**Kick-off: hybrid VTOL fixed-wing drone**

Our customer is a start-up that patrols pipelines and coasts. It has pilots and contracts but no aircraft, and wants its first ten in users' hands within six months. After that we plan for 50 a year. We need a hybrid VTOL fixed-wing drone: it rises and lands upright from a field, and flies on a wing.

What it must do:
- Carry 4.5 kg of payload, with 200 W at 12 V, for ten hours. Top speed is 120 km/h.
- Hover for at least two minutes in all on each flight.
- Take off at no more than 25 kg with full payload, ready for the ten hours, to stay in the lighter operating class.
- Take 3.8 g in the air and a 10 g hard landing.
- Work from -10 to +40 °C, in light rain, on grass, with petrol from the crews' cans spilt on it now and then.

Size: span up to 4.4 m, length up to 2.4 m over parked blades, and standing height up to 400 mm, because it parks under a shelf in the customer's van. It comes apart with hand tools into pieces no longer than 2.0 m.

The standard payload is a camera that the customer already buys: 2.5 kg, 130 x 132 x 104 mm, four M5 screws on 146 x 80 mm, with a 60 mm lens that looks straight down. Other payloads will follow, so the payload must be quick to change.

Cost: aim for €20,000 an aircraft without payload, and no more than €60,000 of tooling in all.

We have a general workshop for metal, wood and plastics. Job shops nearby do casting, moulding, composite lay-up, printing, springs, coatings and circuit boards.

---

**Ten hours rules out batteries alone**

Cruise takes about 600 W at the propeller, and payload and avionics, up to 320 W, take about 460 W more through a generator. Ten hours of that is 10.6 kWh, over 40 kg of lithium cells. Petrol could do it with a 5.4 litre tank, about 4 kg. Hover is the opposite case: several kilowatts for two minutes, which suits a small battery. So lift is electric, cruise is by engine, and a generator joins the two.

**Separate lift rotors, not tilting ones**

Tilting the lift rotors forward would save a propeller. All cruise power would then pass through generator, controllers and motors; at 75% overall, 600 W becomes 800 W, which ten hours cannot afford. I keep four fixed lift rotors and let the engine turn a pusher directly.

A single tail boom would lie in the pusher's disc, and the rotors would need arms of their own. Two booms at 532 mm from the centre carry a rotor at each end and the tail as well. The nose stays free for the payload.

**A pusher that parks level**

The 560 mm propeller turns 315 mm above the ground, so an upright blade clears it by only 32 mm, as the engine sags 3 mm on its isolators. Legs 65 mm longer would give 97 mm, but the aircraft would then stand 425 mm high against the 400 allowed. Instead the starter-generator stops the blade level for take-off and landing. It starts the engine in the hover.

A bought 35 cc two-stroke gives 2.2 kW. At 120 km/h the propeller takes 2.2 N m at 6,200 rpm, and full generator load adds about 1.1 N m. That is above the 2.5 N m rating and below the 3.5 N m peak, so top speed is for short dashes. Four rubber isolators carry the engine, and a separate duct cools its cylinder.

**Lift sized for an overweight aircraft**

Each 610 mm rotor gives 75 N at 5,400 rpm and 2 N m, so four give 300 N. That hovers 29.5 kg, because I don't trust a new aircraft to meet its mass. The peak is 107 N each. Shaft power is 4 x 2 N m x 565 rad/s = 4.5 kW, or 5.2 kW from the battery: 117 A at 44.4 V. Rotors of 500 mm would need 22% more, 143 A, close to the 150 A fuse. Two 5.5 Ah packs in series last 2.8 minutes on lift alone. The motors drive their rotors directly on two 688 bearings.

**Wing and spars**

A span of 3.96 m on about 1.05 m² gives an aspect ratio of 15, which keeps cruise power low. At 3.8 g and 25 kg, bending where the spar meets the pod's keel ribs is about 370 N m, ignoring relief from the booms' weight. The 33/30 mm carbon tube has a section modulus of 1,118 mm³, so it sees 330 MPa. The 16/13 mm outer spar sees about 300 MPa where it leaves its socket.

**Skins: cost against mass**

Laminated sandwich shells would be lighter. Each needs a mould and hours of hand work, which strains both €20,000 and six months. I choose 1 mm vacuum-formed ASA, with polycarbonate for the rear pod and inner wings, beside the engine. Paint has to keep petrol off both, which is to be tested on stressed samples.

Thin sheet buckles, so 4 mm foam webs stand between the skins of the inner wing and the inboard part of the outer wing. Flat ribs and frames are laser-cut plywood. Foam strips behind the leading edges locate the two skins and take their bond.

ASA grows about 0.09 mm per metre and kelvin: 2.4 mm over an outer wing from 20 to 40 °C. Carbon hardly moves. Each outer wing, like the tailplane, is therefore bonded to its spar at one station, and the other ribs slide.

Saddles, tail corners, hatches, seam ribs and the equipment deck are sintered nylon. They are hollow, curved and full of seats, and at 50 a year injection moulds for them would use up the tooling money.

**Booms that are also heat sinks**

The booms are 82 mm aluminium tube with a 0.8 mm wall. Carbon of the same size would save about 0.4 kg each, but each motor controller sheds 35 W through a milled plate screwed to the tube. In a 10 g landing a front leg takes about 760 N at 633 mm from the wing joiner, and a fin about 470 N at 1,059 mm: 480 and 500 N m, or about 120 MPa. The large side holes for joiner and cables lie near the neutral axis. The rear motor's 25 mm hole is in the crown, where bending is still 190 N m: stress and buckling at its edge have to be worked out.

**Balance, payload and fuel**

The tank lies on the centre of gravity, so burning fuel hardly shifts it. The payload sits in the nose, which comes off as a unit on four M4 screws; a 25-way plug mates as it slides on. A spare nose can be fitted in the field. With the nose, two stops, two straps and three hoses off, the tank slides out through the bulkhead. Filter and pump are behind the firewall, so no fuel under pressure runs past the boards and converters.

**Control surfaces**

At 120 km/h the air's pressure is 680 Pa. If all of it acted on a 508 x 75 mm aileron at mid-chord, the hinge would need 680 x 0.038 x 0.0375 = 0.97 N m. An elevator needs 0.8 and a rudder 0.13. One sealed servo type, rated 1 N m with a 2 N m peak, serves all six. Both arms are 24 mm, so torque passes one to one. At the servo's peak the pushrod sees 83 N in the middle and 92 N at 25°, where the lever shrinks to 21.8 mm.

**Wiring**

The packs feed a 150 A lift bus through a plug on top of the right wing root. Pulling it stops rotors and engine. But a hand at that plug is among the rotors, so a radio stop, separate from the autopilot, keeps controllers and engine off until the crew stands clear, and stops them from there. Its receiver sits beside the autopilot and has two latching contacts: one gates the four controllers' signals on the servo board, the other lies in the engine's stop loop. Once released, it obeys a stop command only, never a lost link or supply, because a patrol flies out of its range. The crew fits the plug only while the remote shows the stop; after a landing or a ground run, nobody walks up until it confirms the stop. Each controller has a 60 A fuse and a pair of 4 mm² wires, through 70 A contacts at the boom joint. Hover draws 29 A in each. Payload and flight electronics have separate converters, so a payload fault cannot stop the controls. At the nose, boom and wing joints one half of each plug floats by 0.8 mm and finds the other on guide pins.

**Assembly and service**

Deck, keel ribs, spars, bulkhead and firewall are bonded first, then ribs, webs and the two shells. The tank, engine and electronics follow. Controllers slide into the booms from their ends with the leads already drawn in. Each boom goes on against the inner wing, a carbon joiner slides in through it, and the outer wing slides onto that, with one lock screw a side; the tail plugs into both booms. Batteries come out through the front hatch and boards through the rear one. The six wing and tail servos come out through their own covers.

**Check against the brief**

- Payload 4.5 kg, 200 W at 12 V: met by the lift rotors, with 300 N (428 N at peak) against 284 N at 29 kg, and by the 200 W converter; the floor is to be tested with the hard landing. The aircraft balances only with 2 to 4.5 kg in the nose.
- Ten hours: to be tested. It needs 4 kg / 10.6 kWh, about 380 g/kWh, which is demanding for a small two-stroke and leaves no reserve. I must measure its consumption on a bench; if it is higher, we need a thriftier engine.
- 120 km/h: to be tested. If the engine can't bear 3.3 N m for a dash, it must be larger.
- Two minutes of hover: met by calculation with warm packs, at 29.5 kg; not shown at -10 °C, where packs give less. Their charge at 125 A has to be measured cold, and a heater added if it falls short. With the engine stopped, payload and avionics take another 8 A, which leaves 2.6 minutes to empty packs, or 2.1 with a fifth held back.
- 25 kg: missed on present estimates. The budget of 19 kg with the camera closes at exactly 25 kg with full payload and fuel, but adding up pieces and leads points to about 29 kg. That is the price of formed sheet and nylon. About 4 kg must come out: laminated sandwich at about 0.6 kg/m², in place of 2.8 m² of sheet at 1.1 kg/m², saves only 1.4 kg. The nylon pieces, about 3 kg in all, can't give the other 2.6 kg alone, so the rest of the aircraft must get lighter too, with the saving added up piece by piece before moulds are ordered. It will cost moulds and hand work.
- 3.8 g: to be tested, above all for skin buckling. The spars see 330 MPa, or about 380 MPa at 29 kg.
- 10 g landing: to be tested. If all 25 kg hung in the pod, the centre spar would see 470 MPa, or about 540 MPa at 29 kg; the tube's strength has to be had from its maker.
- Span 3.96 m of 4.4, length 2.14 m of 2.4, height 360 mm of 400 with the pusher level: met.
- Longest piece: met, a boom at 1.68 m of 2.0 with its rotors off; hex keys part the joints, and a spanner frees the rotors.
- Camera: met; its four screws on 146 x 80 mm and lens opening are in the nose floor, and the shell's opening is 62 mm for the 60 mm lens.
- Quick change of payload: to be tested; four screws and one plug hold a nose.
- Temperature, light rain and spilt petrol: to be tested. Hatches have gaskets and the bays drain, but the lift motors are not sealed; if rain harms them, they need coated windings.
- Grass: met for take-off and landing, which are with the pusher parked, about 300 mm up. Ground running with 32 mm under the tips needs a hard pad, so each crew gets a pegged-down wooden stand, not in the model yet, that straps the feet 65 mm higher: the tips then clear the ground by 32 + 65 = 97 mm. Whether its pegs hold the pusher's 108 N in soft ground is to be tested.
- Cost, tooling and the first ten in six months: not costed. Laser-cut flats, printed nylon and bought tubes, engine and motors serve them; laminated skins strain all three. Piece prices, mould quotes and a schedule are due before release.

The model below still lacks the 4 kg saving. I won't release it without that.

design.py (build123d, millimetres) builds the pieces and their assembly, and ends with product, the parts list, where each made piece names the folder of its shop programs. Its other words: bodies: what moves as one, the first standing still; joins: how the copies of a body hold; joints: a tree, each at 0 in the pose drawn; loops: pins that close a linkage; cables: drawn only; order: each copy with the way it comes from, and how far; show: about six seconds of the product at work; yearly: how many are made in a year; spec: the ratings, loads, sizes and flows of such a product; drives: what moves each axis; tools: tool points with their payload; balances: it walks, flies, swims or balances. Part 1 of 5:

FILE: design.py
import math
from functools import cache

from build123d import *


# Twin-boom hybrid VTOL drone. x runs along the right wing and y toward the nose; y = 0 is the centre of the lift rotors.
# Airframe pieces have z = 0 in the wing's chord plane, where the moulds part.
# The skins are painted inside and out with polyurethane, which keeps petrol off them

# Heights and fits
WING_Z = 245  # chord plane above the floor
SPAR_Z = 3  # axis of spars and booms above the chord plane
GLUE = 0.15  # bond line
SEAM = 0.2  # half the gap at a take-apart seam
PARTING = GLUE / 2  # half the bond line between an upper and a lower shell
HATCH_GAP = 0.6
GROWTH = 2  # room for the skins to move with heat along the spars

# Wing
TIP_X, KINK_X = 1981, 920
ROOT_LEAD, ROOT_TRAIL = 102, -204
TIP_LEAD, TIP_TRAIL = 50, -102
INNER_SEAM_X, OUTER_SEAM_X = 460, 620
FOIL_ALONG = (0, 0.002, 0.25, 0.62, 1)  # poles of a section, as shares of its chord
WING_FOIL = {1: (0, 0.07, 0.145, 0.075, 0), -1: (0, 0.06, 0.093, 0.033, 0)}  # cambered, 15% thick
TAIL_FOIL = {1: (0, 0.055, 0.095, 0.05, 0), -1: (0, 0.055, 0.095, 0.05, 0)}  # symmetric, 12% thick
FOIL_INWARD = ((0.8, 0.85), (0.8, 0.3), (0.8, 1.5), (0, 1), (0, 0.85))  # how each pole moves aft and in for a wall of 1
SKIN, NYLON_WALL, FIN_WALL = 1, 1.1, 1.7
CREASE = 1.2
PRINTED_EDGE = 0.5  # half the thickness of a printed trailing edge
ROOT_FILLET = ((220, 0, 0, 1), (170, 0, 0, 1), (130, 33, 4, 1.2), (104, 128, -34, 1.7))  # poles: x, nose and tail drawn out, depth
RIB_T = 3
INNER_RIB_X = (235, 345)
OUTER_RIB_X = (765, 915)
SOCKET_RIB_X, MID_RIB_X, END_RIB_X = 1090, 1255, 1805
END_RIB_W, END_RIB_FLANGE, END_RIB_WEB = 12, 2, 2.5  # printed ribs at the seams
WEB_T, WEB_BRIDGE = 4, 7
INNER_WEB_Y, OUTER_WEB_Y = (33, -5, -44, -86, -133), (33, -5, -48, -98)
INNER_WEB_END_X, OUTER_WEB_X = 440, (639, 1340)
STRIP_T, STRIP_W, STRIP_LIFT, STRIP_SQUEEZE = 8, 12, 0.4, 0.2  # foam strips behind the seams locate both skins and take their bond

# Spars: carbon tubes as (outside, bore)
SPAR_Y, PIN_Y = 14, -103
MAIN_TUBE, JOINER_TUBE, OUTER_TUBE, REAR_TUBE, TAIL_TUBE = (33, 30), (29.9, 26), (16, 13), (12, 10.1), (14, 12)
JOINER_X = (250, 830)
SOCKET_END_X, OUTER_SPAR_END_X = 1100, 1945
BUSH_L = 20
PIN_D, PIN_X, PIN_CHAMFER = 10, (390, 612), 1
DOWEL_D, DOWEL_L, DOWEL_X = 3, 20, 457.5  # through the incidence pin, in a slot of the end rib: it stops and clocks the pin
REAR_SPAR_X = DOWEL_X - DOWEL_D / 2 - 0.5
LUG_D, LUG_END_X = 17, 584
HINGE_D = 3

# Round fittings: wing locks and aileron horn fixings
CUP_D, CUP_H, CUP_CHAMFER = 20, 3, 1
LOCK_X, LOCK_SEAT_Z = 594, 15
LOCK_HOLE_D, LOCK_PLAY = 5.5, 1.5  # room for the printed saddle's scatter

# Ailerons and tail surfaces
AILERON_X, FLAP_CHORD = (1419, 1927), 75
AILERON_Z = 3
HORN_X, HORN_BACK = 1675, 30
HINGE_GAP, END_GAP = 6, 1
WEB_AHEAD = 12  # cove web ahead of a hinge line
HINGE_LUG_W = 4.4
TAIL_LEAD, TAIL_TRAIL, TAIL_SEAM_X = -985, -1185, 470
ELEVATOR_Y, ELEVATOR_X = -1111, (2.5, 430)
ELEVATOR_LINK_X = 225
TAIL_SPAR_Y, TAIL_SPAR_X, TAIL_RIB_X = -1035, 502, (105, 340)
TONGUE_Y, TONGUE_X, TAIL_SCREW_Z, TAIL_WAY_Y = -1092, 485, -9.5, -1066
FIN_X, FIN_TRAIL = 564, -1155
FIN_BEND = 60  # the corners turn down into fins that are the rear legs; their volume coefficient is 0.02
RUDDER_Y, RUDDER_Z, RUDDER_LINK_Z, RUDDER_R = -1105, (-213, -66), -138, 6
TAIL_CONE = ((-965, 0, 0, 41, 0.99), (-1000, 0.5, 0.5, 39.5, 0.85), (-1040, 3, 2, 33, 0.82), (-1075, 7, 4, 22, 0.82), (-1100, 10, 7, 11, 0.82), (-1120, 12, 13, 3, 0.82))  # y, outward, down, radius, share of it in the blend
BLEND_ANGLE = 60  # a hollow blend runs from each cone's inner flank into the tailplane
CORNER_SPIGOT, SPIGOT_PLAY, SPIGOT_RELIEF, SPIGOT_WALL, LAND_W = 90, 0.2, 0.5, 1.5, 16
CORNER_SCREW_Y, TAIL_JOINT_Y = (-858, -924), -896  # a screw in each flank at both stations, and the plug between them

# Servo linkages: equal arms make each a parallelogram
LINK_LENGTH, ARM_LENGTH, ARM_T = 44, 24, 4
BALL_D, BALL_W, LINK_EYE_D, LINK_SHANK = 6, 6, 8.5, 16
SERVO_X, SERVO_Y, SERVO_T = (8.5, 43.5), (-23, 7), 10
SERVO_LUGS, SERVO_LUG_T = ((47, -18), (47, 2)), 1.5
SERVO_PLUG, SERVO_PLUG_Y, SERVO_PLUG_Z, SERVO_SOCKET = (6, 8, 4.5), -8, 2, 6.5
BAY_X, BAY_Y, BAY_RIM, BAY_FLOOR = (-12, 56), (-25, 14), 13.5, 7
COVER_SCREWS, COVER_T = ((-8.5, 8), (52.5, -8)), 1

# Pod: rows are the poles of its outline
POD_HALF = 128
POD_DEPTH = {1: 90, -1: 155}  # above and below the chord plane
POD_FULL = {1: (0.975, 0.7, 0.62), -1: (0.94, 1, 0.95)}
NOSE_Y, RING_Y, POD_END_Y = 220, 204, -240
NOSE_ROWS = ((787, 3, 1, 0), (783, 69, 1, 0.5), (670, 118, 0.6, 1.2), (445, POD_HALF, 0, 1), (NOSE_Y, POD_HALF, 0, 1))  # y, half width, a wall's move aft and in
POD_ROWS = ((RING_Y - SEAM, POD_HALF, 1, 1), (-20, POD_HALF, 1, 1), (-140, POD_HALF, 1, 1), (-200, POD_HALF, 0.95, 1), (POD_END_Y, 108, 0.55, 0.72))  # y, half width, share of height and depth
FRONT_OPENING = ((106, 558, 55), (106, 256, 18))  # right half: x, y, corner radius
REAR_OPENING = ((103, 179, 18), (103, -156, 50), (188, -214, 0), (188, -260, 0))
REAR_SEAM_Y, HATCH_TIP_X = -157, 112
REAR_SEAM = ((104.5, REAR_SEAM_Y, 79), (188, -214, 0), (188, -260, 0))
STEP_Y = -180
REAR_STEP = ((90, STEP_Y, 0), (165, -220, 0), (165, -260, 0))
LEDGE_OUT, LEDGE_IN, LEDGE_T, LEDGE_LIP = 7, 9, 1.5, 9
HOOK_X, HOOK_W, HOOK_T, HOOK_REACH, HOOK_PLAY = 30, 16, 3, 3, 0.3  # two hooks hold a hatch's front edge under the ledge's lip
HATCH_SCREW_X, HATCH_SCREW_IN = 55, 15  # two flush screws hold its rear edge
GASKET_IN, GASKET_T, GASKET_SQUEEZE, PRY_NOTCH = (3, 6), 2, 0.6, (14, 1.6)  # foam tape on the ledges; a notch for a coin
PANEL_AT, PANEL_SIZE, CAP_SIZE = (141, 75), (45, 95), (24, 72)
WELL_Z, CAP_TOP = 10, 48
POWER_PLUG, PLUG_H, POLE_PITCH = (18, 38), 16, 18  # the 180 A plugs of packs and arming key

# Inside the pod
WALL_T, FRAME_T = 6, 4
FIREWALL_Y = -178
KEEL_X, KEEL_Z, KEEL_TAB_Z, KEEL_CREST_Z = 106, (-46, 28), (-30, 0), 42
FRAME_Y, FRAME_TOP = (35, -85), -34
NOSE_SCREW_Y, NOSE_SCREW_Z, NOSE_LUG, NOSE_WALL = 212, (15, -95), (6, 16, 9), 4  # a lug's length past its screw, its width and its depth
NOSE_DOWELS, NOSE_DOWEL_HOLE, NOSE_DOWEL_PLAY = ((45, 73), (-20, -143)), 8.1, 2  # the lower hole is a slot that points at the upper
AIR_INLET, AIR_OUTLET = ((0, 715), (50, 30), 10), ((-42, 42), (-128, -106), 8)  # under the chin, and low in the firewall
PAYLOAD_PLUG_Z, LEAD_WINDOW, AIR_WINDOW = 68, ((62, 82), (6, 34)), ((-30, 30), (8, 36))
FIREWALL_WAYS = {"generator": (-48, 38), "throttle": (-3, 25), "injector": (48, 38), "ignition": (-8.5, -7), "pump": (8.5, -7), "fuel": (96, -88)}
GROMMET_D, DRAIN_D, BAY_DRAIN_Y = 12, 8, -186
IGNITION_AT, IGNITION_SIZE, PUMP_AT, PUMP_SIZE = (-40, -50), (44, 44, 22), (20, -88), (50, 30, 28)  # on the firewall's engine side
FUEL_FILTER_D, FUEL_FILTER_H, FUEL_FILTER_Y = 14, 22, -198
TANK_SIZE, TANK_R, TANK_WALL, TANK_Y, TANK_PLAY = (190, 290, 114), 34, 2, 5, 1
STOP_X, STOP_W, STOP_T, STOP_TAB_T, STOP_SCREW_Z, GUSSET_X = 61, 12, 6, 7, -11, 45  # stops ahead of the tank and gussets behind it bear its 430 N at 10 g
NECK_D, NECK_BORE, NECK_L, SEAL_T, SEAL_SQUEEZE = 45, 36, 16, 2, 0.35  # GL 45 thread
CAP_PORTS, FEED_X = {"feed": (9, -8), "fill": (-9, -6), "vent": (0, 10)}, 103
STRAP_Y, STRAP_W, STRAP_T = (70, -50), 20, 1
DECK_Z, DECK_T, DECK_Y, DECK_TAB_Y, BOSS_Z = -19, 2, (-164, 190), (-130, 130), -9
DECK_SIDE_Z = (-33, -10)
TRAY_Z, TRAY_T, TRAY_HALF, TRAY_Y = 34, 2, 91, (-128, 150)
DAMPERS, DAMPER_H = ((-86, -91), (86, -91), (-86, 141), (86, 141)), 10
POWER_BOARD, POWER_BOARD_AT = (116, 82), (0, -50)
SERVO_BOARD, SERVO_BOARD_AT = (100, 60), (0, 70)
BOARD_T, BOARD_INSET, BOARD_CORNER = 1.6, 4.5, 3
POWER_SOCKETS = {"plus": (15, 28), "minus": (-15, 28), "battery": (10, -33), "generator": (-28, -30), "flight A": (25, -30), "flight B": (38, -30), "payload": (-10, -30), "monitor": (24, -4)}  # on the board
LIFT_SOCKET_Y, STUD_H = 21.5, 10.2
SERVO_SOCKETS = {"supply": (24, 21), "reserve": (-34, -25), "harness": (43, -10), "outputs": (0, -20), "data": (0, -4), "radio": (9, 22), "engine": (-43, 12), "switch": (36, 24), "rangefinder": (-28, 24), "stop": (-41, -20)}
DECK_UNITS = {"Generator controller": ((-43, -137), (76, 38, 24)), "Flight converter": ((52, -137), (56, 38, 24)), "Payload converter": ((0, 146), (74, 50, 20))}  # place, size
TRAY_UNITS = {"Engine controller": ((0, -88), (80, 52, 20)), "Autopilot": ((0, -5), (52, 86, 26)), "Radio": ((46, 88), (50, 70, 17))}
GNSS_AT, GNSS_D = (0, 129), 40
RADIO_STOP_AT, RADIO_STOP_SIZE = (-56, 12), (32, 28, 14)
BELLY_Y, BELLY_WINDOW, BELLY_Z = 176, (120, 26), -158
ANTENNA_X, DRAIN_X, RANGEFINDER_X, VENT_X = 51, 30, -28, 8
FLANK_Y, FLANK_Z, FLANK_HOLE_D, FLANK_SEAT = 158, -60, 24, 4  # cups for the ignition switch, on the right, and the filler, on the left
BATTERY_SIZE, BATTERY_Y, BATTERY_X, BATTERY_STRAP_Y = (50, 160, 46), 312, 26, (275, 350)
BATTERY_PLUG_Z, SHELF_Z = 28, 2
FUSE_AT, FUSE_SIZE, MONITOR_AT, MONITOR_SIZE = (74, 318), (50, 32, 18), (-76, 359), (44, 30, 12)  # on the cradle's shelves
RESERVE_AT, RESERVE_SIZE, RESERVE_PLUG = (-76, 285), (34, 70, 22), (11, 6, 10)
CRADLE_SCREWS, CRADLE_Z = ((-42, 45), (42, 45), (-42, -5), (42, -5)), (-12, 52)
FLOOR_Z, FLOOR_Y, NOSE_FORMER_Y, FORMER_TAB = -100, (365, 585), (385, 560), 40
NOSE_DRAIN_Y = (NOSE_Y + 20, NOSE_FORMER_Y[1] + 5)  # where water gathers: ahead of the nose ring's spigot, and between air inlet and front former
CAMERA_Y, CAMERA_SIZE, LENS_D, LENS_HOLE_D = 462, (130, 132, 104), 60, 62
CAMERA_SCREWS = ((-73, -40), (73, -40), (-73, 40), (73, 40))
COMPASS_Y, COMPASS_SIZE = -20, (18, 14, 8)  # in each wing's root rib, far from the battery's leads
PITOT_AT, PITOT_D, PITOT_HOLE_D, PITOT_TOP, PITOT_Z = (50, 540), 8, 12, -121, -175  # under the nose, 1.4 chords ahead of the wing: within 3% from stall to cruise

# Booms and lift rotors
BOOM_X, BOOM_D, BOOM_Y, BOOM_NOSE = 532, 82, (-936, 697), 42
BOOM_WALL = 0.8
SADDLE_FILLET = ((70, 0, 1), (50, 0, 1), (38, 20, 1.65), (12, 78, 1.5))  # poles: from the boom's axis, nose drawn out, depth
SADDLE_D, SADDLE_FRONT = 86, 122
WAY_Y, WAY_D, PLUG_Y = (-32.5, -67.5), 26, -50  # cable ways through the boom
BOOM_SHELL, PAYLOAD_SHELL, SMALL_SHELL = (69.3, 63.5, 57.7), (53, 47, 41.3), (30.8, 25, 19.3)  # D-sub shells C, B and E to IEC 60807-3: flange, hole pitch, rear shell
FLANGE_H, REAR_SHELL_H = 12.55, 10.72  # of all three shells
FLANGE_GAP, FLANGE_T, PLUG_BODY = 6.4, 1, 13  # mated flanges stand this far apart
POTTING, PLUG_FLOAT, PLUG_END_PLAY, GUIDE_D, GUIDE_L = 0.5, 0.8, 0.2, 2.9, 11  # one half of a blind joint is potted; the other floats and finds it by two pins
KEEPER_X, KEEPER_W, KEEPER_T, KEEPER_SCREW_X = (-5.2, 7), 13.7, 1, 3.8  # from the end of a floating flange
ROTOR_Y, MOTOR_D = 647, 65
MOTOR_H, MOTOR_PCD, SHAFT_D, SHAFT_TOP, DRIVE_PIN_R = 42, 35, 8, 66, 10
BEARING_Z, BEARING_W, BEARING_D, RACE_D = (2.5, 31), 5, 16, 10.6  # 688 bearings
HARDPOINT_D, HARDPOINT_T, EAR_Y, EAR_W = 50, 5, 40, 18
MOTOR_SOCKET, MOTOR_PLUG, MOTOR_WAY_D = (22, 10), (21, 12), 25  # diameter and length; both pass through the boom's hole
FORMER_T, HEAT_PLATE_Z, HEAT_PLATE_W = 12, -33.5, 36
BOOM_NUT, CROWN_PLAY, BOOM_DRAIN_Y = (20, 12, 8), 0.02, 587
ESC_SIZE, ESC_SCREW_Y, ESC_SCREW_GRIP, ESC_PLUG, ESC_PLUG_Z = (36, 56, 18), 20, 3.5, (20, 8, 12), 7.5
FOOT_D, FOOT_H, FIN_FOOT_Y = 25, 16, -1045
HUB_D, HUB_H = 31, 12
LIFT_BLADE = ((6, 12, -12, 9), (20, 15, -15, 9.5), (34, 15, -15, 9), (48, 20, -18, 7.5), (64, 27, -23, 6), (94, 30, -29, 5), (125, 29, -30, 4.4), (156, 27, -29, 3.8),
              (187, 24, -26, 3.2), (218, 20, -23, 2.7), (249, 16, -19, 2.2), (280, 11, -15, 1.7), (296, 6, -14, 1.3), (305, -2, -12, 1))  # radius, leading and trailing edge, thickness
LIFT_PITCH = 200

# Engine and pusher
ENGINE_Y, PUSHER_Y, PUSHER_D, PUSHER_DEPTH = -250, -372, 560, 29
CRANK_Z, CYLINDER_Y = 70, -42
FIN_DEPTHS, COOLING_FIN, HEAD_DEPTH, SPARK_CAP = range(64, 113, 6), (68, 1.8), 116, (15, 24)  # under the crank's axis
THROTTLE_X, THROTTLE_Z, THROTTLE_LINK_Y, SILENCER_Z = 33, -43, 2, (-122, -30)  # from the crank's axis and mounting face
ENGINE_BOLTS, ISOLATOR_ROWS = (58, 54), ((28, -11), (32, 60))  # a hole rectangle; x and z of each pair of isolators
ISOLATOR_D, ISOLATOR_L, PLATE_T, BRACKET_SCREWS = 20, 15, 4, ((-12, -27), (6, -27))
SHIELD, SHIELD_T, SHIELD_GAP, SHIELD_SCREWS = ((-98, -41), (-128, -22)), 1, 6, ((-60, -50), (-60, -104))
PUSHER_HUB, PUSHER_PCD, PUSHER_WASHER = (44, 21), 29, (40, 3)
PUSHER_BLADE = ((10, 24, 14), (30, 26, 15), (60, 31, 11), (100, 42, 7.5), (145, 45, 5.5), (190, 41, 4.2), (235, 33, 3), (PUSHER_D / 2, 20, 1.8))  # radius, width, thickness
PUSHER_PITCH = 305
FILTER_X = 71
COWL_Y, COWL_HALF, COWL_CREASE_Y = (-167, -240, -363), (62, 46.5), -265
COWL_TOP, COWL_SKIRT_Z, COWL_WALL, COWL_SCREW_ALONG = (115, 113, 109), 72, 1.5, (28, 60)  # the floating engine has 5 all round, and 9 over its crankcase
SHELF_T, SHELF_GAP = 1.5, ((44, STEP_Y, 4), (44, -214, 4), (36, -214, 0), (36, -260, 0))  # the engine plate reaches down through the gap
DUCT_W, DUCT_BENDS = 63, (16, 32, 8, 46)  # the cooling duct's air way, and its radii from mouth to outlet and back
DUCT_MOUTH, DUCT_RISER_Y, DUCT_OUTLET = (-170, (-182, -152)), (-239, -209), (-250.5, (-44.5, -11.5))  # an end is y and its span in z
DUCT_SEAL, DUCT_STAY = (5, 9), (20, (-64, -44))  # the seal's width and depth; the stay's x and its span in z
BAFFLE_W, BAFFLE_T, BAFFLE_BEND, BAFFLE_SCREW_X, BAFFLE_HOLE_D = 70, 0.8, 1, 14.5, 18

# Worked out
BOOM_R = BOOM_D / 2
BOOM_BORE = BOOM_D - 2 * BOOM_WALL
FLOOR = FOOT_H - WING_Z
CROWN_R, HEAT_PLATE_L = BOOM_BORE / 2 - CROWN_PLAY, 2 * EAR_Y + FORMER_T
FLANGE_Z = FLANGE_GAP / 2
PLUG_DEPTH = FLANGE_Z + FLANGE_T + PLUG_BODY
KEEPER_Z = FLANGE_Z - PLUG_END_PLAY
TANK_Z = DECK_Z - TANK_SIZE[2] / 2
MOTOR_Z = SPAR_Z + BOOM_R + HARDPOINT_T
PLATE_Y = FIREWALL_Y - ISOLATOR_L
STANDOFF_L = PLATE_Y - PLATE_T - ENGINE_Y
SWEEP = math.atan2(TIP_TRAIL - ROOT_TRAIL, TIP_X - KINK_X)
ADD, CUT, KEEP = Mode.ADD, Mode.SUBTRACT, Mode.INTERSECT
X, Y, Z = Vector(1, 0, 0), Vector(0, 1, 0), Vector(0, 0, 1)
BASE = (Align.CENTER, Align.CENTER, Align.MIN)
BOTH = (-1, 1)
FAR = 300


# ---------------------------------------------------------------- features


def span(middle, size):
    return middle - size / 2, middle + size / 2


def grid(wide, high):
    return [(a * wide / 2, b * high / 2) for b in BOTH for a in BOTH]


def across(x):
    """The plane across the wing at x: its own axes are y and z."""
    return Plane.YZ.offset(x)


def station(y):
    """The plane across the pod at y: its own axes are x and z, and it faces aft."""
    return Plane.XZ.offset(-y)


def pad(x, y, z, radius=0, at=Plane.XY, mode=ADD):
    """A rectangle from x to x and y to y, extruded from z to z."""
    with BuildSketch(at.offset(z[0])) as sketch:
        with Locations((sum(x) / 2, sum(y) / 2)):
            size = abs(x[1] - x[0]), abs(y[1] - y[0])
            RectangleRounded(*size, radius) if radius else Rectangle(*size)
    extrude(sketch.sketch, z[1] - z[0], dir=at.z_dir, mode=mode)


def boss(starts, way, d, length, mode=ADD):
    """Round bosses from each start along way."""
    with Locations(*(Plane(p, z_dir=way) for p in (starts if isinstance(starts, list) else [starts]))):
        Cylinder(d / 2, length, align=BASE, mode=mode)


def bore(starts, way, d, length, lead_in=0):
    """Holes from each start along way, with a chamfer or countersink at the mouth."""
    boss(starts, way, d, length, CUT)
    if lead_in:
        with Locations(*(Plane(p, z_dir=way) for p in (starts if isinstance(starts, list) else [starts]))):
            Cone(d / 2 + lead_in, d / 2, lead_in, align=BASE, mode=CUT)


def turned(profile, at=Plane.XY, mode=ADD):
    """A profile of (radius, height) revolved about the plane's normal."""
    with BuildSketch(Plane(at.origin, x_dir=at.x_dir, z_dir=-at.y_dir)) as sketch:
        Polygon(*profile, align=None)
    revolve(sketch.sketch, Axis(at.origin, at.z_dir), mode=mode)


def rounded(corners):
    """A face in the xy plane through corners (x, y, radius)."""
    face = Face(Wire.make_polygon([c[:2] for c in corners]))
    for x, y, radius in corners:
        if radius:
            face = face.fillet_2d(radius, [face.vertices().sort_by_distance((x, y, 0))[0]])
    return face if face.normal_at().Z > 0 else -face


def whole(half):
    """The corners of a right half, and their mirror images."""
    return [*half, *((-x, y, radius) for x, y, radius in reversed(half))]


def column(corners, grow=0, z=(-FAR, FAR)):
    """An upright prism on an outline that is grown all round."""
    rim = rounded(corners).outer_wire()
    return Solid.extrude(Face(rim.offset_2d(grow, Kind.INTERSECTION) if grow else rim).translate((0, 0, z[0])), Z * (z[1] - z[0]))


def oblong(centre, size, radius):
    return [(centre[0] + a * size[0] / 2, centre[1] + b * size[1] / 2, radius) for a, b in ((1, 1), (1, -1), (-1, -1), (-1, 1))]


def left(shape):
    with BuildPart() as part:
        add(shape)
        mirror(about=Plane.YZ, mode=Mode.REPLACE)
    return part.part


# ---------------------------------------------------------------- lofted surfaces


def divide(poles, t):
    """The poles of a Bezier curve before and after t."""
    before, after = [], []
    while poles:
        before, after = [*before, poles[0]], [poles[-1], *after]
        poles = [a + (b - a) * t for a, b in zip(poles, poles[1:])]
    return before, after


def point(poles, t):
    return divide(poles, t)[1][0]


def where(poles, way, value, low=0.0, high=1.0):
    """The t at which a curve reaches value along way."""
    rising = point(poles, high).dot(way) > point(poles, low).dot(way)
    for _ in range(30):
        middle = (low + high) / 2
        low, high = (middle, high) if (point(poles, middle).dot(way) < value) == rising else (low, middle)
    return low


def curve(poles):
    return Edge.make_line(*poles) if len(poles) == 2 else Edge.make_bezier(*poles)


def face_of(section):
    return Face(Wire([curve(side) for side in section]))


def lofted(*spans):
    """A solid through sections, each a closed chain of curves. Two sections in a span are joined straight; more are the poles of a smooth run."""
    faces = [face_of(spans[0][0]), face_of(spans[-1][-1])]
    for sections in spans:
        for net in zip(*sections):
            if all(abs(p.Z - net[0][0].Z) < 1e-9 for row in net for p in row):
                faces.append(face_of([net[0], [row[-1] for row in net], net[-1], [row[0] for row in net]]))
            else:
                faces.append(Face.make_bezier_surface([list(row) for row in net]))
    return Solid(Shell(faces))


def wing_edges(x):
    """Leading and trailing edge at x."""
    share = max(x - KINK_X, 0) / (TIP_X - KINK_X)
    return ROOT_LEAD + (TIP_LEAD - ROOT_LEAD) * share, ROOT_TRAIL + (TIP_TRAIL - ROOT_TRAIL) * share


def foil(x, side, wall=0, edges=None, shape=WING_FOIL, nose=0, tail=0, depth=1, blunt=0):
    """The upper (1) or lower (-1) curve of a section, a wall inside the skin."""
    lead, trail = edges or wing_edges(x)
    chord, drawn, lift = lead - trail, (nose, nose, 0, 0, tail), (0, 0, 0, 0, blunt)
    return [Vector(x, lead - along * chord + out - wall * aft, side * (high * chord * depth + up - wall * inward))
            for along, high, (aft, inward), out, up in zip(FOIL_ALONG, shape[side], FOIL_INWARD, drawn, lift)]


def height(poles, y):
    return point(poles, where(poles, Y, y)).Z


def half_section(poles):
    return [poles, [poles[-1], poles[0]]]


def section(x, wall=0, back=None, **form):
    """A whole section. Inside a wall its nose is flat and it ends at back, or where the room runs out."""
    upper, lower = (foil(x, side, wall, blunt=0 if wall else PRINTED_EDGE, **form) for side in (1, -1))
    if not wall:
        return [upper, [upper[-1], lower[-1]], lower[::-1]]
    back = upper[-1].Y + 12 + 8 * wall if back is None else back
    upper, lower = (divide(poles, where(poles, Y, back))[0] for poles in (upper, lower))
    upper, lower = (divide(poles, where(poles, Z, side, 0, 0.2))[1] for poles, side in ((upper, 1), (lower, -1)))
    return [upper, [upper[-1], lower[-1]], lower[::-1], [lower[0], upper[0]]]


TAIL = dict(edges=(TAIL_LEAD, TAIL_TRAIL), shape=TAIL_FOIL)


def foil_block(x, wall=0, back=None, **form):
    return lofted([section(end, wall, back, **form) for end in x])


@cache
def outer_wing_body(side, wall=0):
    past = 1 if wall else 0
    root, kink, tip = (half_section(foil(x, side, wall)) for x in (OUTER_SEAM_X + SEAM - past, KINK_X, TIP_X + past))
    return lofted([root, kink], [kink, tip])


@cache
def tailplane_body(wall=0):
    end = TAIL_SEAM_X - SEAM + (1 if wall else 0)
    return lofted([half_section(foil(x, 1, wall, **TAIL)) for x in (-end, end)])


def arch(y, half, high, side):
    """The pod's curve above (1) or below (-1) the chord plane; it leans in from the parting for draft."""
    flank, rise, shoulder = POD_FULL[side]
    right = ((1, 0), (flank, rise), (shoulder, 1.6 - rise / 2))
    return [Vector(a * half, y, side * b * high) for a, b in (*right, *((-a, b) for a, b in reversed(right)))]


def nose_net(side, wall=0):
    return [arch(y - wall * aft - (wall and y == NOSE_Y), half - wall * inward, half * POD_DEPTH[side] / POD_HALF - wall * inward, side) for y, half, aft, inward in NOSE_ROWS]


def pod_net(side, wall=0):
    past, slant = (0.1, 0, 0, 0, -0.1) if wall else (0,) * 5, (1, 1, 1, 1.1, 1.4)
    return [arch(y + out, half - wall * more, POD_DEPTH[side] * (top if side > 0 else bottom) - wall * more, side) for (y, half, top, bottom), out, more in zip(POD_ROWS, past, slant)]


def arch_at(net, y):
    t = where([row[0] for row in net], Y, y)
    return [Vector(p.X, y, p.Z) for p in (point(list(poles), t) for poles in zip(*net))]


def skin_z(net, x, y):
    poles = arch_at(net, y)
    return point(poles, where(poles, X, x)).Z


def skin_plane(net, x, y):
    """The plane that touches a skin over x and y: it faces up, and its y runs forward."""
    slope_x, slope_y = (skin_z(net, x + a, y + b) - skin_z(net, x - a, y - b) for a, b in ((0.5, 0), (0, 0.5)))
    normal = Vector(-slope_x, -slope_y, 1)
    return Plane((x, y, skin_z(net, x, y)), x_dir=Y.cross(normal), z_dir=normal)


def flank(y, z):
    """The plane on the pod's right flank at y and z: it faces outward, and its x runs forward."""
    poles = arch_at(pod_net(1 if z > 0 else -1), y)
    before, after = divide(poles, where(poles, Z, z, 0, 0.5))
    return Plane(after[0], x_dir=Y, z_dir=Y.cross(after[1] - before[-2]) * math.copysign(1, z))


def flanks(y, z):
    right = flank(y, z)
    return [Plane((-right.origin.X, y, z), x_dir=Y, z_dir=(-right.z_dir.X, 0, right.z_dir.Z)), right]


def pod_outline(y, wall, at_y=None):
    """The pod's whole section at y, as a face at at_y."""
    return face_of([arch_at(pod_net(1, wall), y), arch_at(pod_net(-1, wall), y)[::-1]]).translate((0, 0 if at_y is None else at_y - y, 0))


@cache
def nose_body(side, wall=0):
    return lofted([half_section(row) for row in nose_net(side, wall)])


@cache
def pod_body(side, wall=0):
    return lofted([half_section(row) for row in pod_net(side, wall)])


def fillet_net(side, wall):
    return [foil(x - (0.8 * wall if nose else 0), side, wall, nose=nose, tail=tail, depth=depth) for x, nose, tail, depth in ROOT_FILLET]


@cache
def inner_wing_body(side, wall=0):
    fillet_poles = [half_section(row) for row in fillet_net(side, wall)]
    wing = lofted([half_section(foil(INNER_SEAM_X - SEAM + (1 if wall else 0), side, wall)), fillet_poles[0]], fillet_poles)
    return wing.cut(Solid.make_box(FAR, FAR, 2 * FAR, Plane((0, RING_Y - 10, -FAR)))).solid()


@cache
def centre_body(side, wall=0):
    """Half of the rear pod with both inner wings."""
    wing = inner_wing_body(side, wall)
    return pod_body(side, wall).fuse(wing, wing.mirror(Plane.YZ)).solid()


# ---------------------------------------------------------------- where hinges and servos lie


def aileron_hinge(x):
    return Vector(x, wing_edges(x)[1] + FLAP_CHORD, AILERON_Z)


ALONG_AILERON = Vector(math.cos(SWEEP), math.sin(SWEEP), 0)
AILERON_FORWARD = Z.cross(ALONG_AILERON)
AILERON_HORN_T = 6
AILERON_HORN_AT = aileron_hinge(HORN_X - HORN_BACK * math.sin(SWEEP))
AILERON_LUG_AT = AILERON_HORN_AT + ALONG_AILERON * 20
ELEVATOR_LUG_X = ELEVATOR_LINK_X - 14
ENGINE_AT = Vector(0, ENGINE_Y, CRANK_Z)


class Link:
    """A surface's hinge point in the pushrod's plane, the way along the hinge to the servo's case, the way forward to the servo, and the way both arms point."""

    def __init__(self, hinge, axis, forward, out, horn_side=1):
        self.hinge, self.axis, self.forward, self.out = hinge, axis, forward, out
        self.heads = -axis, -axis * horn_side  # the sides that its two screws come from
        self.servo = hinge + forward * LINK_LENGTH
        self.pins = self.servo + out * ARM_LENGTH, hinge + out * ARM_LENGTH

    def mirrored(self):
        return Link(*(Vector(-v.X, v.Y, v.Z) for v in (self.hinge, self.axis, self.forward, self.out)))

    def at(self, along, ahead, out):
        return self.servo + self.axis * along + self.forward * ahead + self.out * out

    def plane(self):
        return Plane(self.servo, x_dir=self.axis, z_dir=self.axis.cross(self.forward))

    def pad(self, x, y, out, radius=0, mode=ADD):
        way = self.plane().z_dir.dot(self.out)
        pad(x, y, sorted(way * v for v in out), radius, self.plane(), mode)


AILERON_LINK = Link(AILERON_HORN_AT + ALONG_AILERON * (BALL_W + AILERON_HORN_T) / 2, -ALONG_AILERON, AILERON_FORWARD, -Z)
ELEVATOR_LINK = Link(Vector(ELEVATOR_LINK_X, ELEVATOR_Y, 0), X, Y, -Z)
RUDDER_LINK = Link(Vector(FIN_X, RUDDER_Y, RUDDER_LINK_Z), Z, Y, -X)
THROTTLE_LINK = Link(ENGINE_AT + Vector(THROTTLE_X, THROTTLE_LINK_Y, THROTTLE_Z), Y, -X, -Z, horn_side=-1)


def bay_window(link):
    """Corners of the skin's opening round a servo bay."""
    corners = oblong((sum(BAY_X) / 2, sum(BAY_Y) / 2), (BAY_X[1] - BAY_X[0] + 2 * GLUE, BAY_Y[1] - BAY_Y[0] + 2 * GLUE), 3 + GLUE)
    return [(link.at(x, y, 0).X, link.at(x, y, 0).Y, radius) for x, y, radius in corners]


def aileron_cutout():
    (inner, outer), ahead = AILERON_X, HINGE_GAP
    return [(inner - END_GAP, ROOT_TRAIL, 0), (inner - END_GAP, aileron_hinge(inner).Y + ahead, 3.2), (outer + END_GAP, aileron_hinge(outer).Y + ahead, 3.2), (outer + END_GAP, ROOT_TRAIL, 0)]


ELEVATOR_CUTOUT = whole(((ELEVATOR_X[1] + END_GAP, ELEVATOR_Y + HINGE_GAP, 3.2), (ELEVATOR_X[1] + END_GAP, TAIL_TRAIL - 15, 0)))
PANEL_OUTLINE = oblong(PANEL_AT, PANEL_SIZE, PANEL_SIZE[0] / 2 - 1)
CAP_OUTLINE = oblong(PANEL_AT, CAP_SIZE, CAP_SIZE[0] / 2 - 1)
BELLY_OUTLINE = oblong((0, BELLY_Y), BELLY_WINDOW, 5)
DUCT_NOTCH = whole(((DUCT_W / 2 + 2.5, DUCT_RISER_Y[1] + 2.5, 3.2), (DUCT_W / 2 + 2.5, POD_END_Y - 6.5, 3.2)))
FILLER_AT, SWITCH_AT = flanks(FLANK_Y, FLANK_Z)
NOSE_SCREWS = [place for z in NOSE_SCREW_Z for place in flanks(NOSE_SCREW_Y, z)]


# ---------------------------------------------------------------- formed skins


def half_shell(outside, room):
    add(outside)
    add(room, mode=CUT)
    pad((-2 * TIP_X, 2 * TIP_X), (-TIP_X, TIP_X), (-PARTING, PARTING), mode=CUT)


def wing_openings(side):
    bay = [] if side > 0 else [("servo bay", rounded(bay_window(AILERON_LINK)))]
    return [("aileron cut-out", rounded(aileron_cutout())), *bay]


def wing_skin(side):
    with BuildPart() as skin:
        half_shell(outer_wing_body(side), outer_wing_body(side, SKIN))
        for _, face in wing_openings(side):
            extrude(face, FAR, both=True, mode=CUT)
    return skin.part


@cache
def make_right_upper_wing_skin():
    return wing_skin(1)


@cache
def make_right_lower_wing_skin():
    return wing_skin(-1)


def make_left_upper_wing_skin():
    return left(make_right_upper_wing_skin())


def make_left_lower_wing_skin():
    return left(make_right_lower_wing_skin())


@cache
def make_upper_tail_skin():
    with BuildPart() as skin:
        half_shell(tailplane_body(), tailplane_body(SKIN))
        add(column(ELEVATOR_CUTOUT), mode=CUT)
    return skin.part


def make_lower_tail_skin():
    with BuildPart() as skin:
        add(make_upper_tail_skin())
        mirror(about=Plane.XY, mode=Mode.REPLACE)
        for link in (ELEVATOR_LINK, ELEVATOR_LINK.mirrored()):
            add(column(bay_window(link)), mode=CUT)
    return skin.part


def make_upper_nose_shell():
    with BuildPart() as shell:
        half_shell(nose_body(1), nose_body(1, SKIN))
        add(column(whole(FRONT_OPENING)), mode=CUT)
    return shell.part


def make_lower_nose_shell():
    with BuildPart() as shell:
        half_shell(nose_body(-1), nose_body(-1, SKIN))
        bore((0, CAMERA_Y, 0), -Z, LENS_HOLE_D, FAR)  # the sensor looks out here
        add(column(oblong(*AIR_INLET)), mode=CUT)
        bore((*PITOT_AT, 0), -Z, PITOT_HOLE_D, FAR)
        bore([(0, y, 0) for y in NOSE_DRAIN_Y], -Z, DRAIN_D, FAR)
    return shell.part


def make_upper_centre_shell():
    with BuildPart() as shell:
        half_shell(centre_body(1), centre_body(1, SKIN))
        add(column(whole(REAR_OPENING)), mode=CUT)
        add(column(PANEL_OUTLINE), mode=CUT)
    return shell.part


def root_crease():
    """The bevel in the corner between the right wing's underside and the pod's flank, where a formed sheet bridges"""
    corner = centre_body(-1).edges().filter_by(lambda e: 0 < e.center().X < POD_HALF and e.bounding_box().min.Z < -20 and e.bounding_box().size.Y > 350)[0]
    places = [p for p in sorted((corner @ (k / 40) for k in range(41)), key=lambda p: p.Y) if p.Z < -0.5 and p.Y < ROOT_LEAD + 25]
    return Solid.make_loft([Wire.make_polygon([p - X / 2 - Z * (CREASE + 0.5), p + X * (CREASE + up) + Z * up, p - X / 2 + Z * up]) for p in places for up in [min(1, -p.Z / 2)]])


def make_lower_centre_shell():
    with BuildPart() as shell:
        half_shell([centre_body(-1), root_crease(), root_crease().mirror(Plane.YZ)], centre_body(-1, SKIN))
        add([column(BELLY_OUTLINE), column(DUCT_NOTCH)], mode=CUT)
        bore((0, BAY_DRAIN_Y, 0), -Z, DRAIN_D, FAR)  # drains the engine bay
        for cup in (FILLER_AT, SWITCH_AT):
            bore(cup.origin + cup.z_dir * 2, -cup.z_dir, FLANK_HOLE_D, 8)
    return shell.part


# ---------------------------------------------------------------- hatches, panels and fairings


HATCH_BOSS_D, HATCH_BOSS_H = 11, 3.5
GASKET_FLOOR = NYLON_WALL + GASKET_T - GASKET_SQUEEZE
REAR_LEDGE = (REAR_OPENING[0], (REAR_OPENING[0][0], REAR_SEAM_Y, 18))


def hatch_screws(net, opening):
    """The skin's plane at both screws of a hatch."""
    return [skin_plane(net(1), side * HATCH_SCREW_X, opening[1][1] + HATCH_SCREW_IN) for side in BOTH]


def hatch_hooks(net, opening):
    """The plane of the lip's lower edge at both hooks of a hatch."""
    return [skin_plane(net(1, SKIN + LEDGE_LIP), side * HOOK_X, opening[0][1] - LEDGE_IN) for side in BOTH]


FRONT_SCREWS, REAR_SCREWS = hatch_screws(nose_net, FRONT_OPENING), hatch_screws(pod_net, REAR_LEDGE)
FRONT_HOOKS, REAR_HOOKS = hatch_hooks(nose_net, FRONT_OPENING), hatch_hooks(pod_net, REAR_LEDGE)


def rear_hatch_plan(grow):
    with BuildPart() as plan:
        add(column(whole(REAR_OPENING), grow))
        add(column(whole(REAR_SEAM), -grow), mode=CUT)
        pad((-HATCH_TIP_X, HATCH_TIP_X), (REAR_SEAM_Y - 15, RING_Y), (0, FAR), mode=KEEP)
    return plan.part


def hatch(body, plan, hooks, screws, notch_y):
    with BuildPart() as room:
        add(body(1, NYLON_WALL))
        for screw in screws:
            boss(screw.offset(-HATCH_BOSS_H).origin, screw.z_dir, HATCH_BOSS_D, HATCH_BOSS_H, CUT)
        for hook in hooks:
            with BuildSketch(Plane(hook.offset(-HOOK_PLAY).origin, x_dir=hook.y_dir, z_dir=hook.x_dir)) as profile:
                Polygon((-14, 12), (-6, -HOOK_T), (HOOK_REACH, -HOOK_T), (HOOK_REACH, -0.8), (HOOK_REACH - 1.5, 0), (-1.5, 0), (-1.5, 12), align=None)
            extrude(profile.sketch, HOOK_W / 2, both=True, mode=CUT)
    with BuildPart() as lid:
        add(body(1))
        add(plan, mode=KEEP)
        add(room.part, mode=CUT)
        for screw in screws:
            bore(screw.origin, -screw.z_dir, 3.4, HATCH_BOSS_H, lead_in=1.66)
        pad(span(0, PRY_NOTCH[0]), span(notch_y, 2 * (PRY_NOTCH[1] + HATCH_GAP)), (0, FAR), 2, mode=CUT)
    return lid.part


def gasket(body, opening, wall, spare=0):
    """A band round an opening, from a wall inside the skin down to the floor of its groove"""
    with BuildPart() as band:
        add(body(1, wall))
        add(column(opening, spare - GASKET_IN[0], (12, FAR)), mode=KEEP)
        add(column(opening, -spare - GASKET_IN[1]), mode=CUT)
        add(body(1, GASKET_FLOOR), mode=CUT)
    return band.part


def hatch_frame(body, opening, outside, screws):
    """The ledge bonded under an opening, with a lip, a groove for the gasket, and a socket and an insert for each of the hatch's screws"""
    with BuildPart() as room:
        add(body(1, SKIN + GLUE + LEDGE_T))
        add(column(opening, -0.5), mode=CUT)
        add(body(1, GASKET_FLOOR + LEDGE_T))
        add(column(opening, LEDGE_T - LEDGE_IN), mode=CUT)
        add(body(1, SKIN + LEDGE_LIP))
        add(column(opening, -LEDGE_IN))
        for screw in screws:
            boss(screw.offset(-HATCH_BOSS_H - 7.5).origin, screw.z_dir, HATCH_BOSS_D + 5, 25, CUT)
    with BuildPart() as frame:
        add(body(1, SKIN + GLUE))
        add(column(opening, outside, (12, FAR)), mode=KEEP)
        add(room.part, mode=CUT)
        add(gasket(body, opening, 0, 0.4), mode=CUT)
        for screw in screws:
            bore(screw.offset(-HATCH_BOSS_H).origin, screw.z_dir, HATCH_BOSS_D + 2, 20)
            bore(screw.offset(-HATCH_BOSS_H).origin, -screw.z_dir, 4, 6)
    return frame.part


def make_front_hatch():
    return hatch(nose_body, column(whole(FRONT_OPENING), -HATCH_GAP), FRONT_HOOKS, FRONT_SCREWS, FRONT_OPENING[1][1])


def make_rear_hatch():
    return hatch(pod_body, rear_hatch_plan(-HATCH_GAP), REAR_HOOKS, REAR_SCREWS, REAR_SEAM_Y)


def make_front_hatch_frame():
    return hatch_frame(nose_body, whole(FRONT_OPENING), LEDGE_OUT - 2, FRONT_SCREWS)


def make_rear_hatch_frame():
    return hatch_frame(pod_body, whole(REAR_LEDGE), LEDGE_OUT, REAR_SCREWS)


def cowl_screws():
    """Each screw of the engine cover: where it bears, and the way out."""
    run = Vector(COWL_HALF[1] - COWL_HALF[0], COWL_Y[1] - COWL_Y[0], 0).normalized()
    right = [(Vector(COWL_HALF[0], COWL_Y[0], 9) + run * along, Z.cross(run)) for along in COWL_SCREW_ALONG]
    return right + [(Vector(-p.X, p.Y, p.Z), Vector(-way.X, way.Y, 0)) for p, way in right]


ISOLATOR_AT = [(side * x, z) for x, z in ISOLATOR_ROWS for side in BOTH]


def make_rear_fairing():
    """The band behind the rear hatch, the step down from it, and the shelf round the engine mount."""
    with BuildPart() as plan:
        add(column(whole(REAR_SEAM), -0.4))
        add(column(whole(REAR_STEP)), mode=CUT)
    with BuildPart() as room:
        add(pod_body(1, SKIN))
        add(column(whole(REAR_STEP), 1.8), mode=CUT)
    trail = [Vector(x, ROOT_TRAIL + tail, 0) for x, _, tail, _ in ROOT_FILLET]
    edge = divide(trail, where(trail, X, POD_ROWS[-1][1] + 3))[0]
    with BuildSketch() as planform:
        with BuildLine():
            Bezier(*edge)
            Polyline(edge[-1], (POD_ROWS[-1][1], POD_END_Y), (0, POD_END_Y), (0, STEP_Y + 10), (edge[0].X, STEP_Y + 10), edge[0])
        make_face()
        mirror(about=Plane.YZ)
    with BuildPart() as shelf:
        extrude(planform.sketch, SHELF_T, dir=Z)
        add(column(whole(REAR_STEP), 0.9), mode=KEEP)
    with BuildPart() as blunt:  # its trailing edge
        extrude(planform.sketch, SHELF_T, dir=Z)
        add(column(whole(REAR_SEAM), -0.4), mode=KEEP)
        pad((-FAR, FAR), (ROOT_TRAIL + 10, 0), (-1, SHELF_T), mode=CUT)
    with BuildPart() as fairing:
        add(centre_body(1))
        add(plan.part, mode=KEEP)
        add(room.part, mode=CUT)
        add([shelf.part, blunt.part])
        add(column(whole(SHELF_GAP), 0, (0, SHELF_T)), mode=CUT)
        for p, way in cowl_screws():  # upstands for the engine cover
            face = Plane(p - way * COWL_WALL, x_dir=Z.cross(way), z_dir=way)
            pad((-5, 5), (1 - p.Z, 5), (-8.5, 0), at=face)
            bore(face.origin, -way, 2.3, 10)
        bore([(x, STEP_Y - 1, z) for x, z in FIREWALL_WAYS.values() if z > 0], Y, GROMMET_D, 4)
        bore([(x, STEP_Y - 1, z) for x, z in ISOLATOR_AT if z > 0], Y, ISOLATOR_D + 2, 3)
    return fairing.part


def cowl_body(wall):
    """The engine cover's outside, or the air way through it."""
    past, (front, bend, rear) = (1 if wall else 0), COWL_Y
    rows = ((front + past, COWL_HALF[0] + 0.2 * past, COWL_TOP[0]), (bend, COWL_HALF[1], COWL_TOP[1] + 1), (COWL_CREASE_Y, COWL_HALF[1], COWL_TOP[1]), (rear - past, COWL_HALF[1], COWL_TOP[2]))
    hoops = [station(y) * rounded(whole(((half - wall, top - wall, 14 - wall), (half - wall, -10 - past, 0)))).outer_wire() for y, half, top in rows]
    return Solid.make_loft(hoops, ruled=True)

def make_engine_cover():
    """A scoop that leads air from the pod's back over generator and crankcase; its skirt stays well above the silencer."""
    with BuildPart() as cover:
        add(cowl_body(0))
        add(cowl_body(COWL_WALL), mode=CUT)
        with BuildSketch(across(-FAR)):
            Polygon((STEP_Y - 0.5, -20), (STEP_Y - 0.5, SHELF_T), (POD_END_Y + 2, SHELF_T), (POD_END_Y + 2, COWL_SKIRT_Z - 20), (POD_END_Y - 18, COWL_SKIRT_Z), (COWL_Y[2] - 5, COWL_SKIRT_Z), (COWL_Y[2] - 5, -20), align=None)
        extrude(amount=2 * FAR, dir=X, mode=CUT)
        with BuildPart(mode=CUT):
            add(pod_body(1, -0.6))
            pad((-FAR, FAR), (STEP_Y - 0.5, 0), (-20, FAR), mode=KEEP)
            pad((-FAR, FAR), (STEP_Y - 0.5, 0), (-20, 5))
        with BuildPart():  # a bead along the crease
            with BuildSketch(station(COWL_CREASE_Y + 1.5)):
                add(rounded(whole(((COWL_HALF[1] + 0.5, COWL_TOP[1] + 0.7, 14.5), (COWL_HALF[1] + 0.5, COWL_SKIRT_Z, 0)))))
                add(rounded(whole(((COWL_HALF[1] - 0.8, COWL_TOP[1] - 0.8, 13.2), (COWL_HALF[1] - 0.8, 0, 0)))), mode=CUT)
            extrude(amount=3, dir=-Y)
        for p, way in cowl_screws():
            bore(p + way, -way, 3.2, 4)
    return cover.part


def duct_way(wall, past):
    """The duct's air way, grown by a wall and drawn out past both its ends."""
    (mouth, (chin, brow)), (rear, front), (outlet, (sill, lintel)) = DUCT_MOUTH, DUCT_RISER_Y, DUCT_OUTLET
    corners = ((mouth + past, brow + wall, 0), (front + wall, brow + wall, DUCT_BENDS[0] - wall), (front + wall, lintel + wall, DUCT_BENDS[1] + wall), (outlet - past, lintel + wall, 0),
               (outlet - past, sill - wall, 0), (rear - wall, sill - wall, DUCT_BENDS[2] - wall), (rear - wall, chin - wall, DUCT_BENDS[3] + wall), (mouth + past, chin - wall, 0))
    with BuildPart() as way:
        with BuildSketch(Plane.YZ):
            add(rounded(corners))
        extrude(amount=DUCT_W / 2 + wall, both=True)
    return way.part


def duct_rim(y):
    """The ring round the duct's outlet, from y to y."""
    grown = DUCT_OUTLET[1][0] - DUCT_SEAL[0], DUCT_OUTLET[1][1] + DUCT_SEAL[0]
    pad(span(0, DUCT_W + 2 * DUCT_SEAL[0]), grown, (-y[0], -y[1]), 3, station(0))
    pad(span(0, DUCT_W), DUCT_OUTLET[1], (-y[0], -y[1]), 0, station(0), CUT)


def make_cooling_duct():
    """Rams air from under the belly into the cylinder's baffle: 20 m/s between the fins in cruise, which shed 700 W at a rise of 150 K"""
    x, z = DUCT_STAY
    with BuildPart() as flange:
        add(pod_body(-1, -GLUE - 2))
        add(pod_body(-1, -GLUE), mode=CUT)
        pad(span(0, DUCT_W + 24), (POD_END_Y + 1, DUCT_RISER_Y[1] + 12), (-FAR, -50), 4, mode=KEEP)
    with BuildPart() as duct:
        duct_rim((DUCT_OUTLET[0] + 1.5, DUCT_OUTLET[0]))
        add([duct_way(NYLON_WALL, 0), flange.part])
        pad(span(x, 2), (DUCT_RISER_Y[1], FIREWALL_Y - GLUE), z)  # a stay, bonded to the firewall
        pad(span(x, 14), (FIREWALL_Y - GLUE - 2, FIREWALL_Y - GLUE), z)
        add(duct_way(0, 1), mode=CUT)
    return duct.part


def make_duct_seal():
    """Soft enough for the engine to move; fins and baffle squeeze it by a sixth"""
    with BuildPart() as seal:
        duct_rim((DUCT_OUTLET[0], DUCT_OUTLET[0] - DUCT_SEAL[1]))
    return seal.part


def make_arming_panel():
    """The oval panel at the right wing root; its well holds the socket that breaks the lift supply and the ignition."""
    with BuildPart() as room:
        add(centre_body(1, SKIN + GLUE + LEDGE_T))
        add(column(CAP_OUTLINE, 1.5, (WELL_Z - 8, FAR)), mode=CUT)
    with BuildPart() as flange:
        add(centre_body(1, SKIN + GLUE))
        add(column(PANEL_OUTLINE, 4, (1, FAR)), mode=KEEP)
    with BuildPart() as panel:
        add(centre_body(1))
        add(column(PANEL_OUTLINE, -0.4, (1, FAR)), mode=KEEP)
        add(flange.part)
        add(room.part, mode=CUT)
        add(column(CAP_OUTLINE, 0, (WELL_Z, FAR)), mode=CUT)
        add(column(oblong(PANEL_AT, POWER_PLUG, 3), GLUE), mode=CUT)
    return panel.part


def make_arming_cap():
    """Stands out of its well, with a groove all round for finger and thumb."""
    with BuildPart() as cap:
        add(column(CAP_OUTLINE, -0.4, (WELL_Z, CAP_TOP)))
        fillet(cap.faces().sort_by(Axis.Z)[-1].edges(), 2)
        with BuildPart(mode=CUT):
            add(column(CAP_OUTLINE, 0, (CAP_TOP - 11, CAP_TOP - 3)))
            add(column(CAP_OUTLINE, -3.4), mode=CUT)
        add(column(oblong(PANEL_AT, POWER_PLUG, 3), GLUE, (0, WELL_Z + PLUG_H)), mode=CUT)  # takes the plug
        for end in BOTH:
            bore((PANEL_AT[0], PANEL_AT[1] + end * 26, WELL_Z), Z, 10, CAP_TOP - WELL_Z - 3)
    return cap.part


def make_belly_panel():
    """Carries antennas, height rangefinder and the tank's vent; it is the pod's sump, and drains"""
    with BuildPart() as panel:
        add(column(BELLY_OUTLINE, 6, (BELLY_Z, BELLY_Z + 16)))
        add(pod_body(-1, -GLUE), mode=CUT)
        add(column(BELLY_OUTLINE, -0.4, (BELLY_Z, BELLY_Z + 15)))
        add(column(BELLY_OUTLINE, -2, (BELLY_Z + 3, 0)), mode=CUT)
        pad(span(0, DRAIN_D), span(BELLY_Y, BELLY_WINDOW[1]), (BELLY_Z + 3, 0), mode=CUT)  # the pod's floor drains through the rim, fore and aft
        bore([(x, BELLY_Y, BELLY_Z) for x in (-ANTENNA_X, ANTENNA_X, DRAIN_X, VENT_X)], Z, 6.3, 3)
        pad(span(RANGEFINDER_X, 26), span(BELLY_Y, 12), (BELLY_Z, BELLY_Z + 3), 3, mode=CUT)
    return panel.part


def make_flank_cup():
    """Sinks the ignition switch or the filler into the pod's side, inside a guard rim"""
    r = FLANK_HOLE_D / 2
    with BuildPart() as cup:
        turned(((0, -2), (r + 5, -2), (r + 5, 1.5), (r, 6), (0, 6)), SWITCH_AT)
        add(pod_body(-1, -GLUE), mode=CUT)
        boss(SWITCH_AT.origin + SWITCH_AT.z_dir, -SWITCH_AT.z_dir, FLANK_HOLE_D - 0.6, FLANK_SEAT + 4)
        bore(SWITCH_AT.origin + SWITCH_AT.z_dir * 6, -SWITCH_AT.z_dir, FLANK_HOLE_D - 4, FLANK_SEAT + 6, 0.6)
        bore(SWITCH_AT.origin, -SWITCH_AT.z_dir, 6.3, 10)
    return cup.part


PAYLOAD_JOINT, BOOM_JOINT, WING_JOINT = Vector(0, RING_Y, PAYLOAD_PLUG_Z), Vector(INNER_SEAM_X, PLUG_Y, SPAR_Z), Vector(OUTER_SEAM_X, PLUG_Y, SPAR_Z)
FLOATING_PLUGS = {"boom": (Plane(BOOM_JOINT, x_dir=Y, z_dir=X), BOOM_SHELL), "wing": (Plane(WING_JOINT, x_dir=Y, z_dir=-X), SMALL_SHELL), "payload": (Plane(PAYLOAD_JOINT, x_dir=X, z_dir=Y), PAYLOAD_SHELL)}


def nose_lug(screw, grow=0, mode=ADD):
    """One of the bulkhead's four lugs, which reach into the nose ring"""
    past, wide, deep = NOSE_LUG
    pad((RING_Y - WALL_T - NOSE_SCREW_Y, past + grow), span(0, wide + 2 * grow), (-NOSE_WALL - deep - grow, -NOSE_WALL), at=screw, mode=mode)


def make_nose_ring():
    """The band between the ring seams: the payload interface, on two dowels and four flush M4 screws in its flanks."""
    y = RING_Y - 1
    with BuildPart() as ring:
        extrude(pod_outline(y, 0, RING_Y), NOSE_Y - SEAM - RING_Y, dir=Y)
        extrude(pod_outline(y, SKIN + GLUE, RING_Y + 1), NOSE_Y + 14 - RING_Y, dir=Y)  # spigot for the shells
        extrude(pod_outline(y, 2.6, RING_Y + 3), 40, dir=Y, mode=CUT)
        extrude(pod_outline(y, 20, RING_Y), 5, dir=Y, mode=CUT)
        for screw in NOSE_SCREWS:
            pad((RING_Y - NOSE_SCREW_Y, NOSE_LUG[0] + 4), span(0, NOSE_LUG[1] + 6), (-NOSE_WALL, -2), at=screw)
            nose_lug(screw, 0.4, CUT)
            bore(screw.origin, -screw.z_dir, 4.5, NOSE_WALL, lead_in=2.23)
        for x, z in NOSE_DOWELS:
            turned(((0, -1), (3.85, -1), (3.85, 5), (3, 6), (0, 6)), Plane((x, RING_Y, z), z_dir=-Y))
        plug_seat(*FLOATING_PLUGS["payload"], 0, floating=True)
    return ring.part


# ---------------------------------------------------------------- booms, saddles and tail corners


def keepers(joint, shell):
    """The planes in which the two keepers of a floating D-sub lie on their seat; each faces out of the wall, with x away from the flange's end."""
    return [Plane(joint.from_local_coords((side * shell[0] / 2, 0, KEEPER_Z)), x_dir=joint.x_dir * side, z_dir=-joint.z_dir) for side in BOTH]


def plug_seat(joint, shell, gap=SEAM, floating=False):
    """The boss, recess and opening for a D-sub, whose flange lies half the mated gap behind the joint's middle; the plane's normal points into the wall"""
    (wide, _, rear), floor = shell, FLANGE_Z + FLANGE_T
    play, ends = (PLUG_FLOAT, KEEPER_X[1] + 0.2) if floating else (POTTING, POTTING)
    high = span(0, FLANGE_H + 2 * play)
    pad(span(0, wide + 2 * ends + 3), (high[0] - 1.5, high[1] + 1.5), (gap, floor + 3), 2, joint)
    if floating:
        screws = [keeper.origin + keeper.x_dir * KEEPER_SCREW_X for keeper in keepers(joint, shell)]
        boss(screws, joint.z_dir, 6.5, 7)
        bore(screws, joint.z_dir, 1.7, 7)
        pad(span(0, wide + 2 * ends), high, (-1, KEEPER_Z), at=joint, mode=CUT)
    else:
        pad(span(0, wide - 1), span(0, GUIDE_D + 1.6), (0, GUIDE_L), at=joint, mode=CUT)  # room for the guide pins
    pad(span(0, wide + 2 * play), high, (-1, floor), at=joint, mode=CUT)
    pad(span(0, rear + 2 * play), span(0, REAR_SHELL_H + 2 * play), (0, PLUG_DEPTH), at=joint, mode=CUT)


def boom_holes():
    """The boom's holes as (y, way out, diameter)"""
    holes = [(y, way, d) for way in (X, -X) for y, d in ((SPAR_Y, 30.5), (PIN_Y, 10.5), (WAY_Y[0], WAY_D), (WAY_Y[1], WAY_D))]
    for end in BOTH:
        holes += [(end * ROTOR_Y + ear * EAR_Y, way, 5.5) for ear in BOTH for way in (Z, -Z)] + [(end * ROTOR_Y, Z, MOTOR_WAY_D), (end * BOOM_DRAIN_Y, -Z, 6)]
    return holes + [(y, way, 4.5) for way in (X, -X) for y in CORNER_SCREW_Y]


def make_boom():
    with BuildPart() as boom:
        with BuildSketch(station(BOOM_Y[1])):
            Circle(BOOM_R)
            Circle(BOOM_BORE / 2, mode=CUT)
        extrude(amount=BOOM_Y[1] - BOOM_Y[0])
        for y, way, d in boom_holes():
            bore((0, y, 0), way, d, BOOM_D)
    return boom.part


FORMER_D, SPIGOT_R, BOOM_NUT_Z = BOOM_BORE - 2 * GLUE, (BOOM_BORE - SPIGOT_PLAY) / 2, BOOM_BORE / 2 - BOOM_NUT[2]
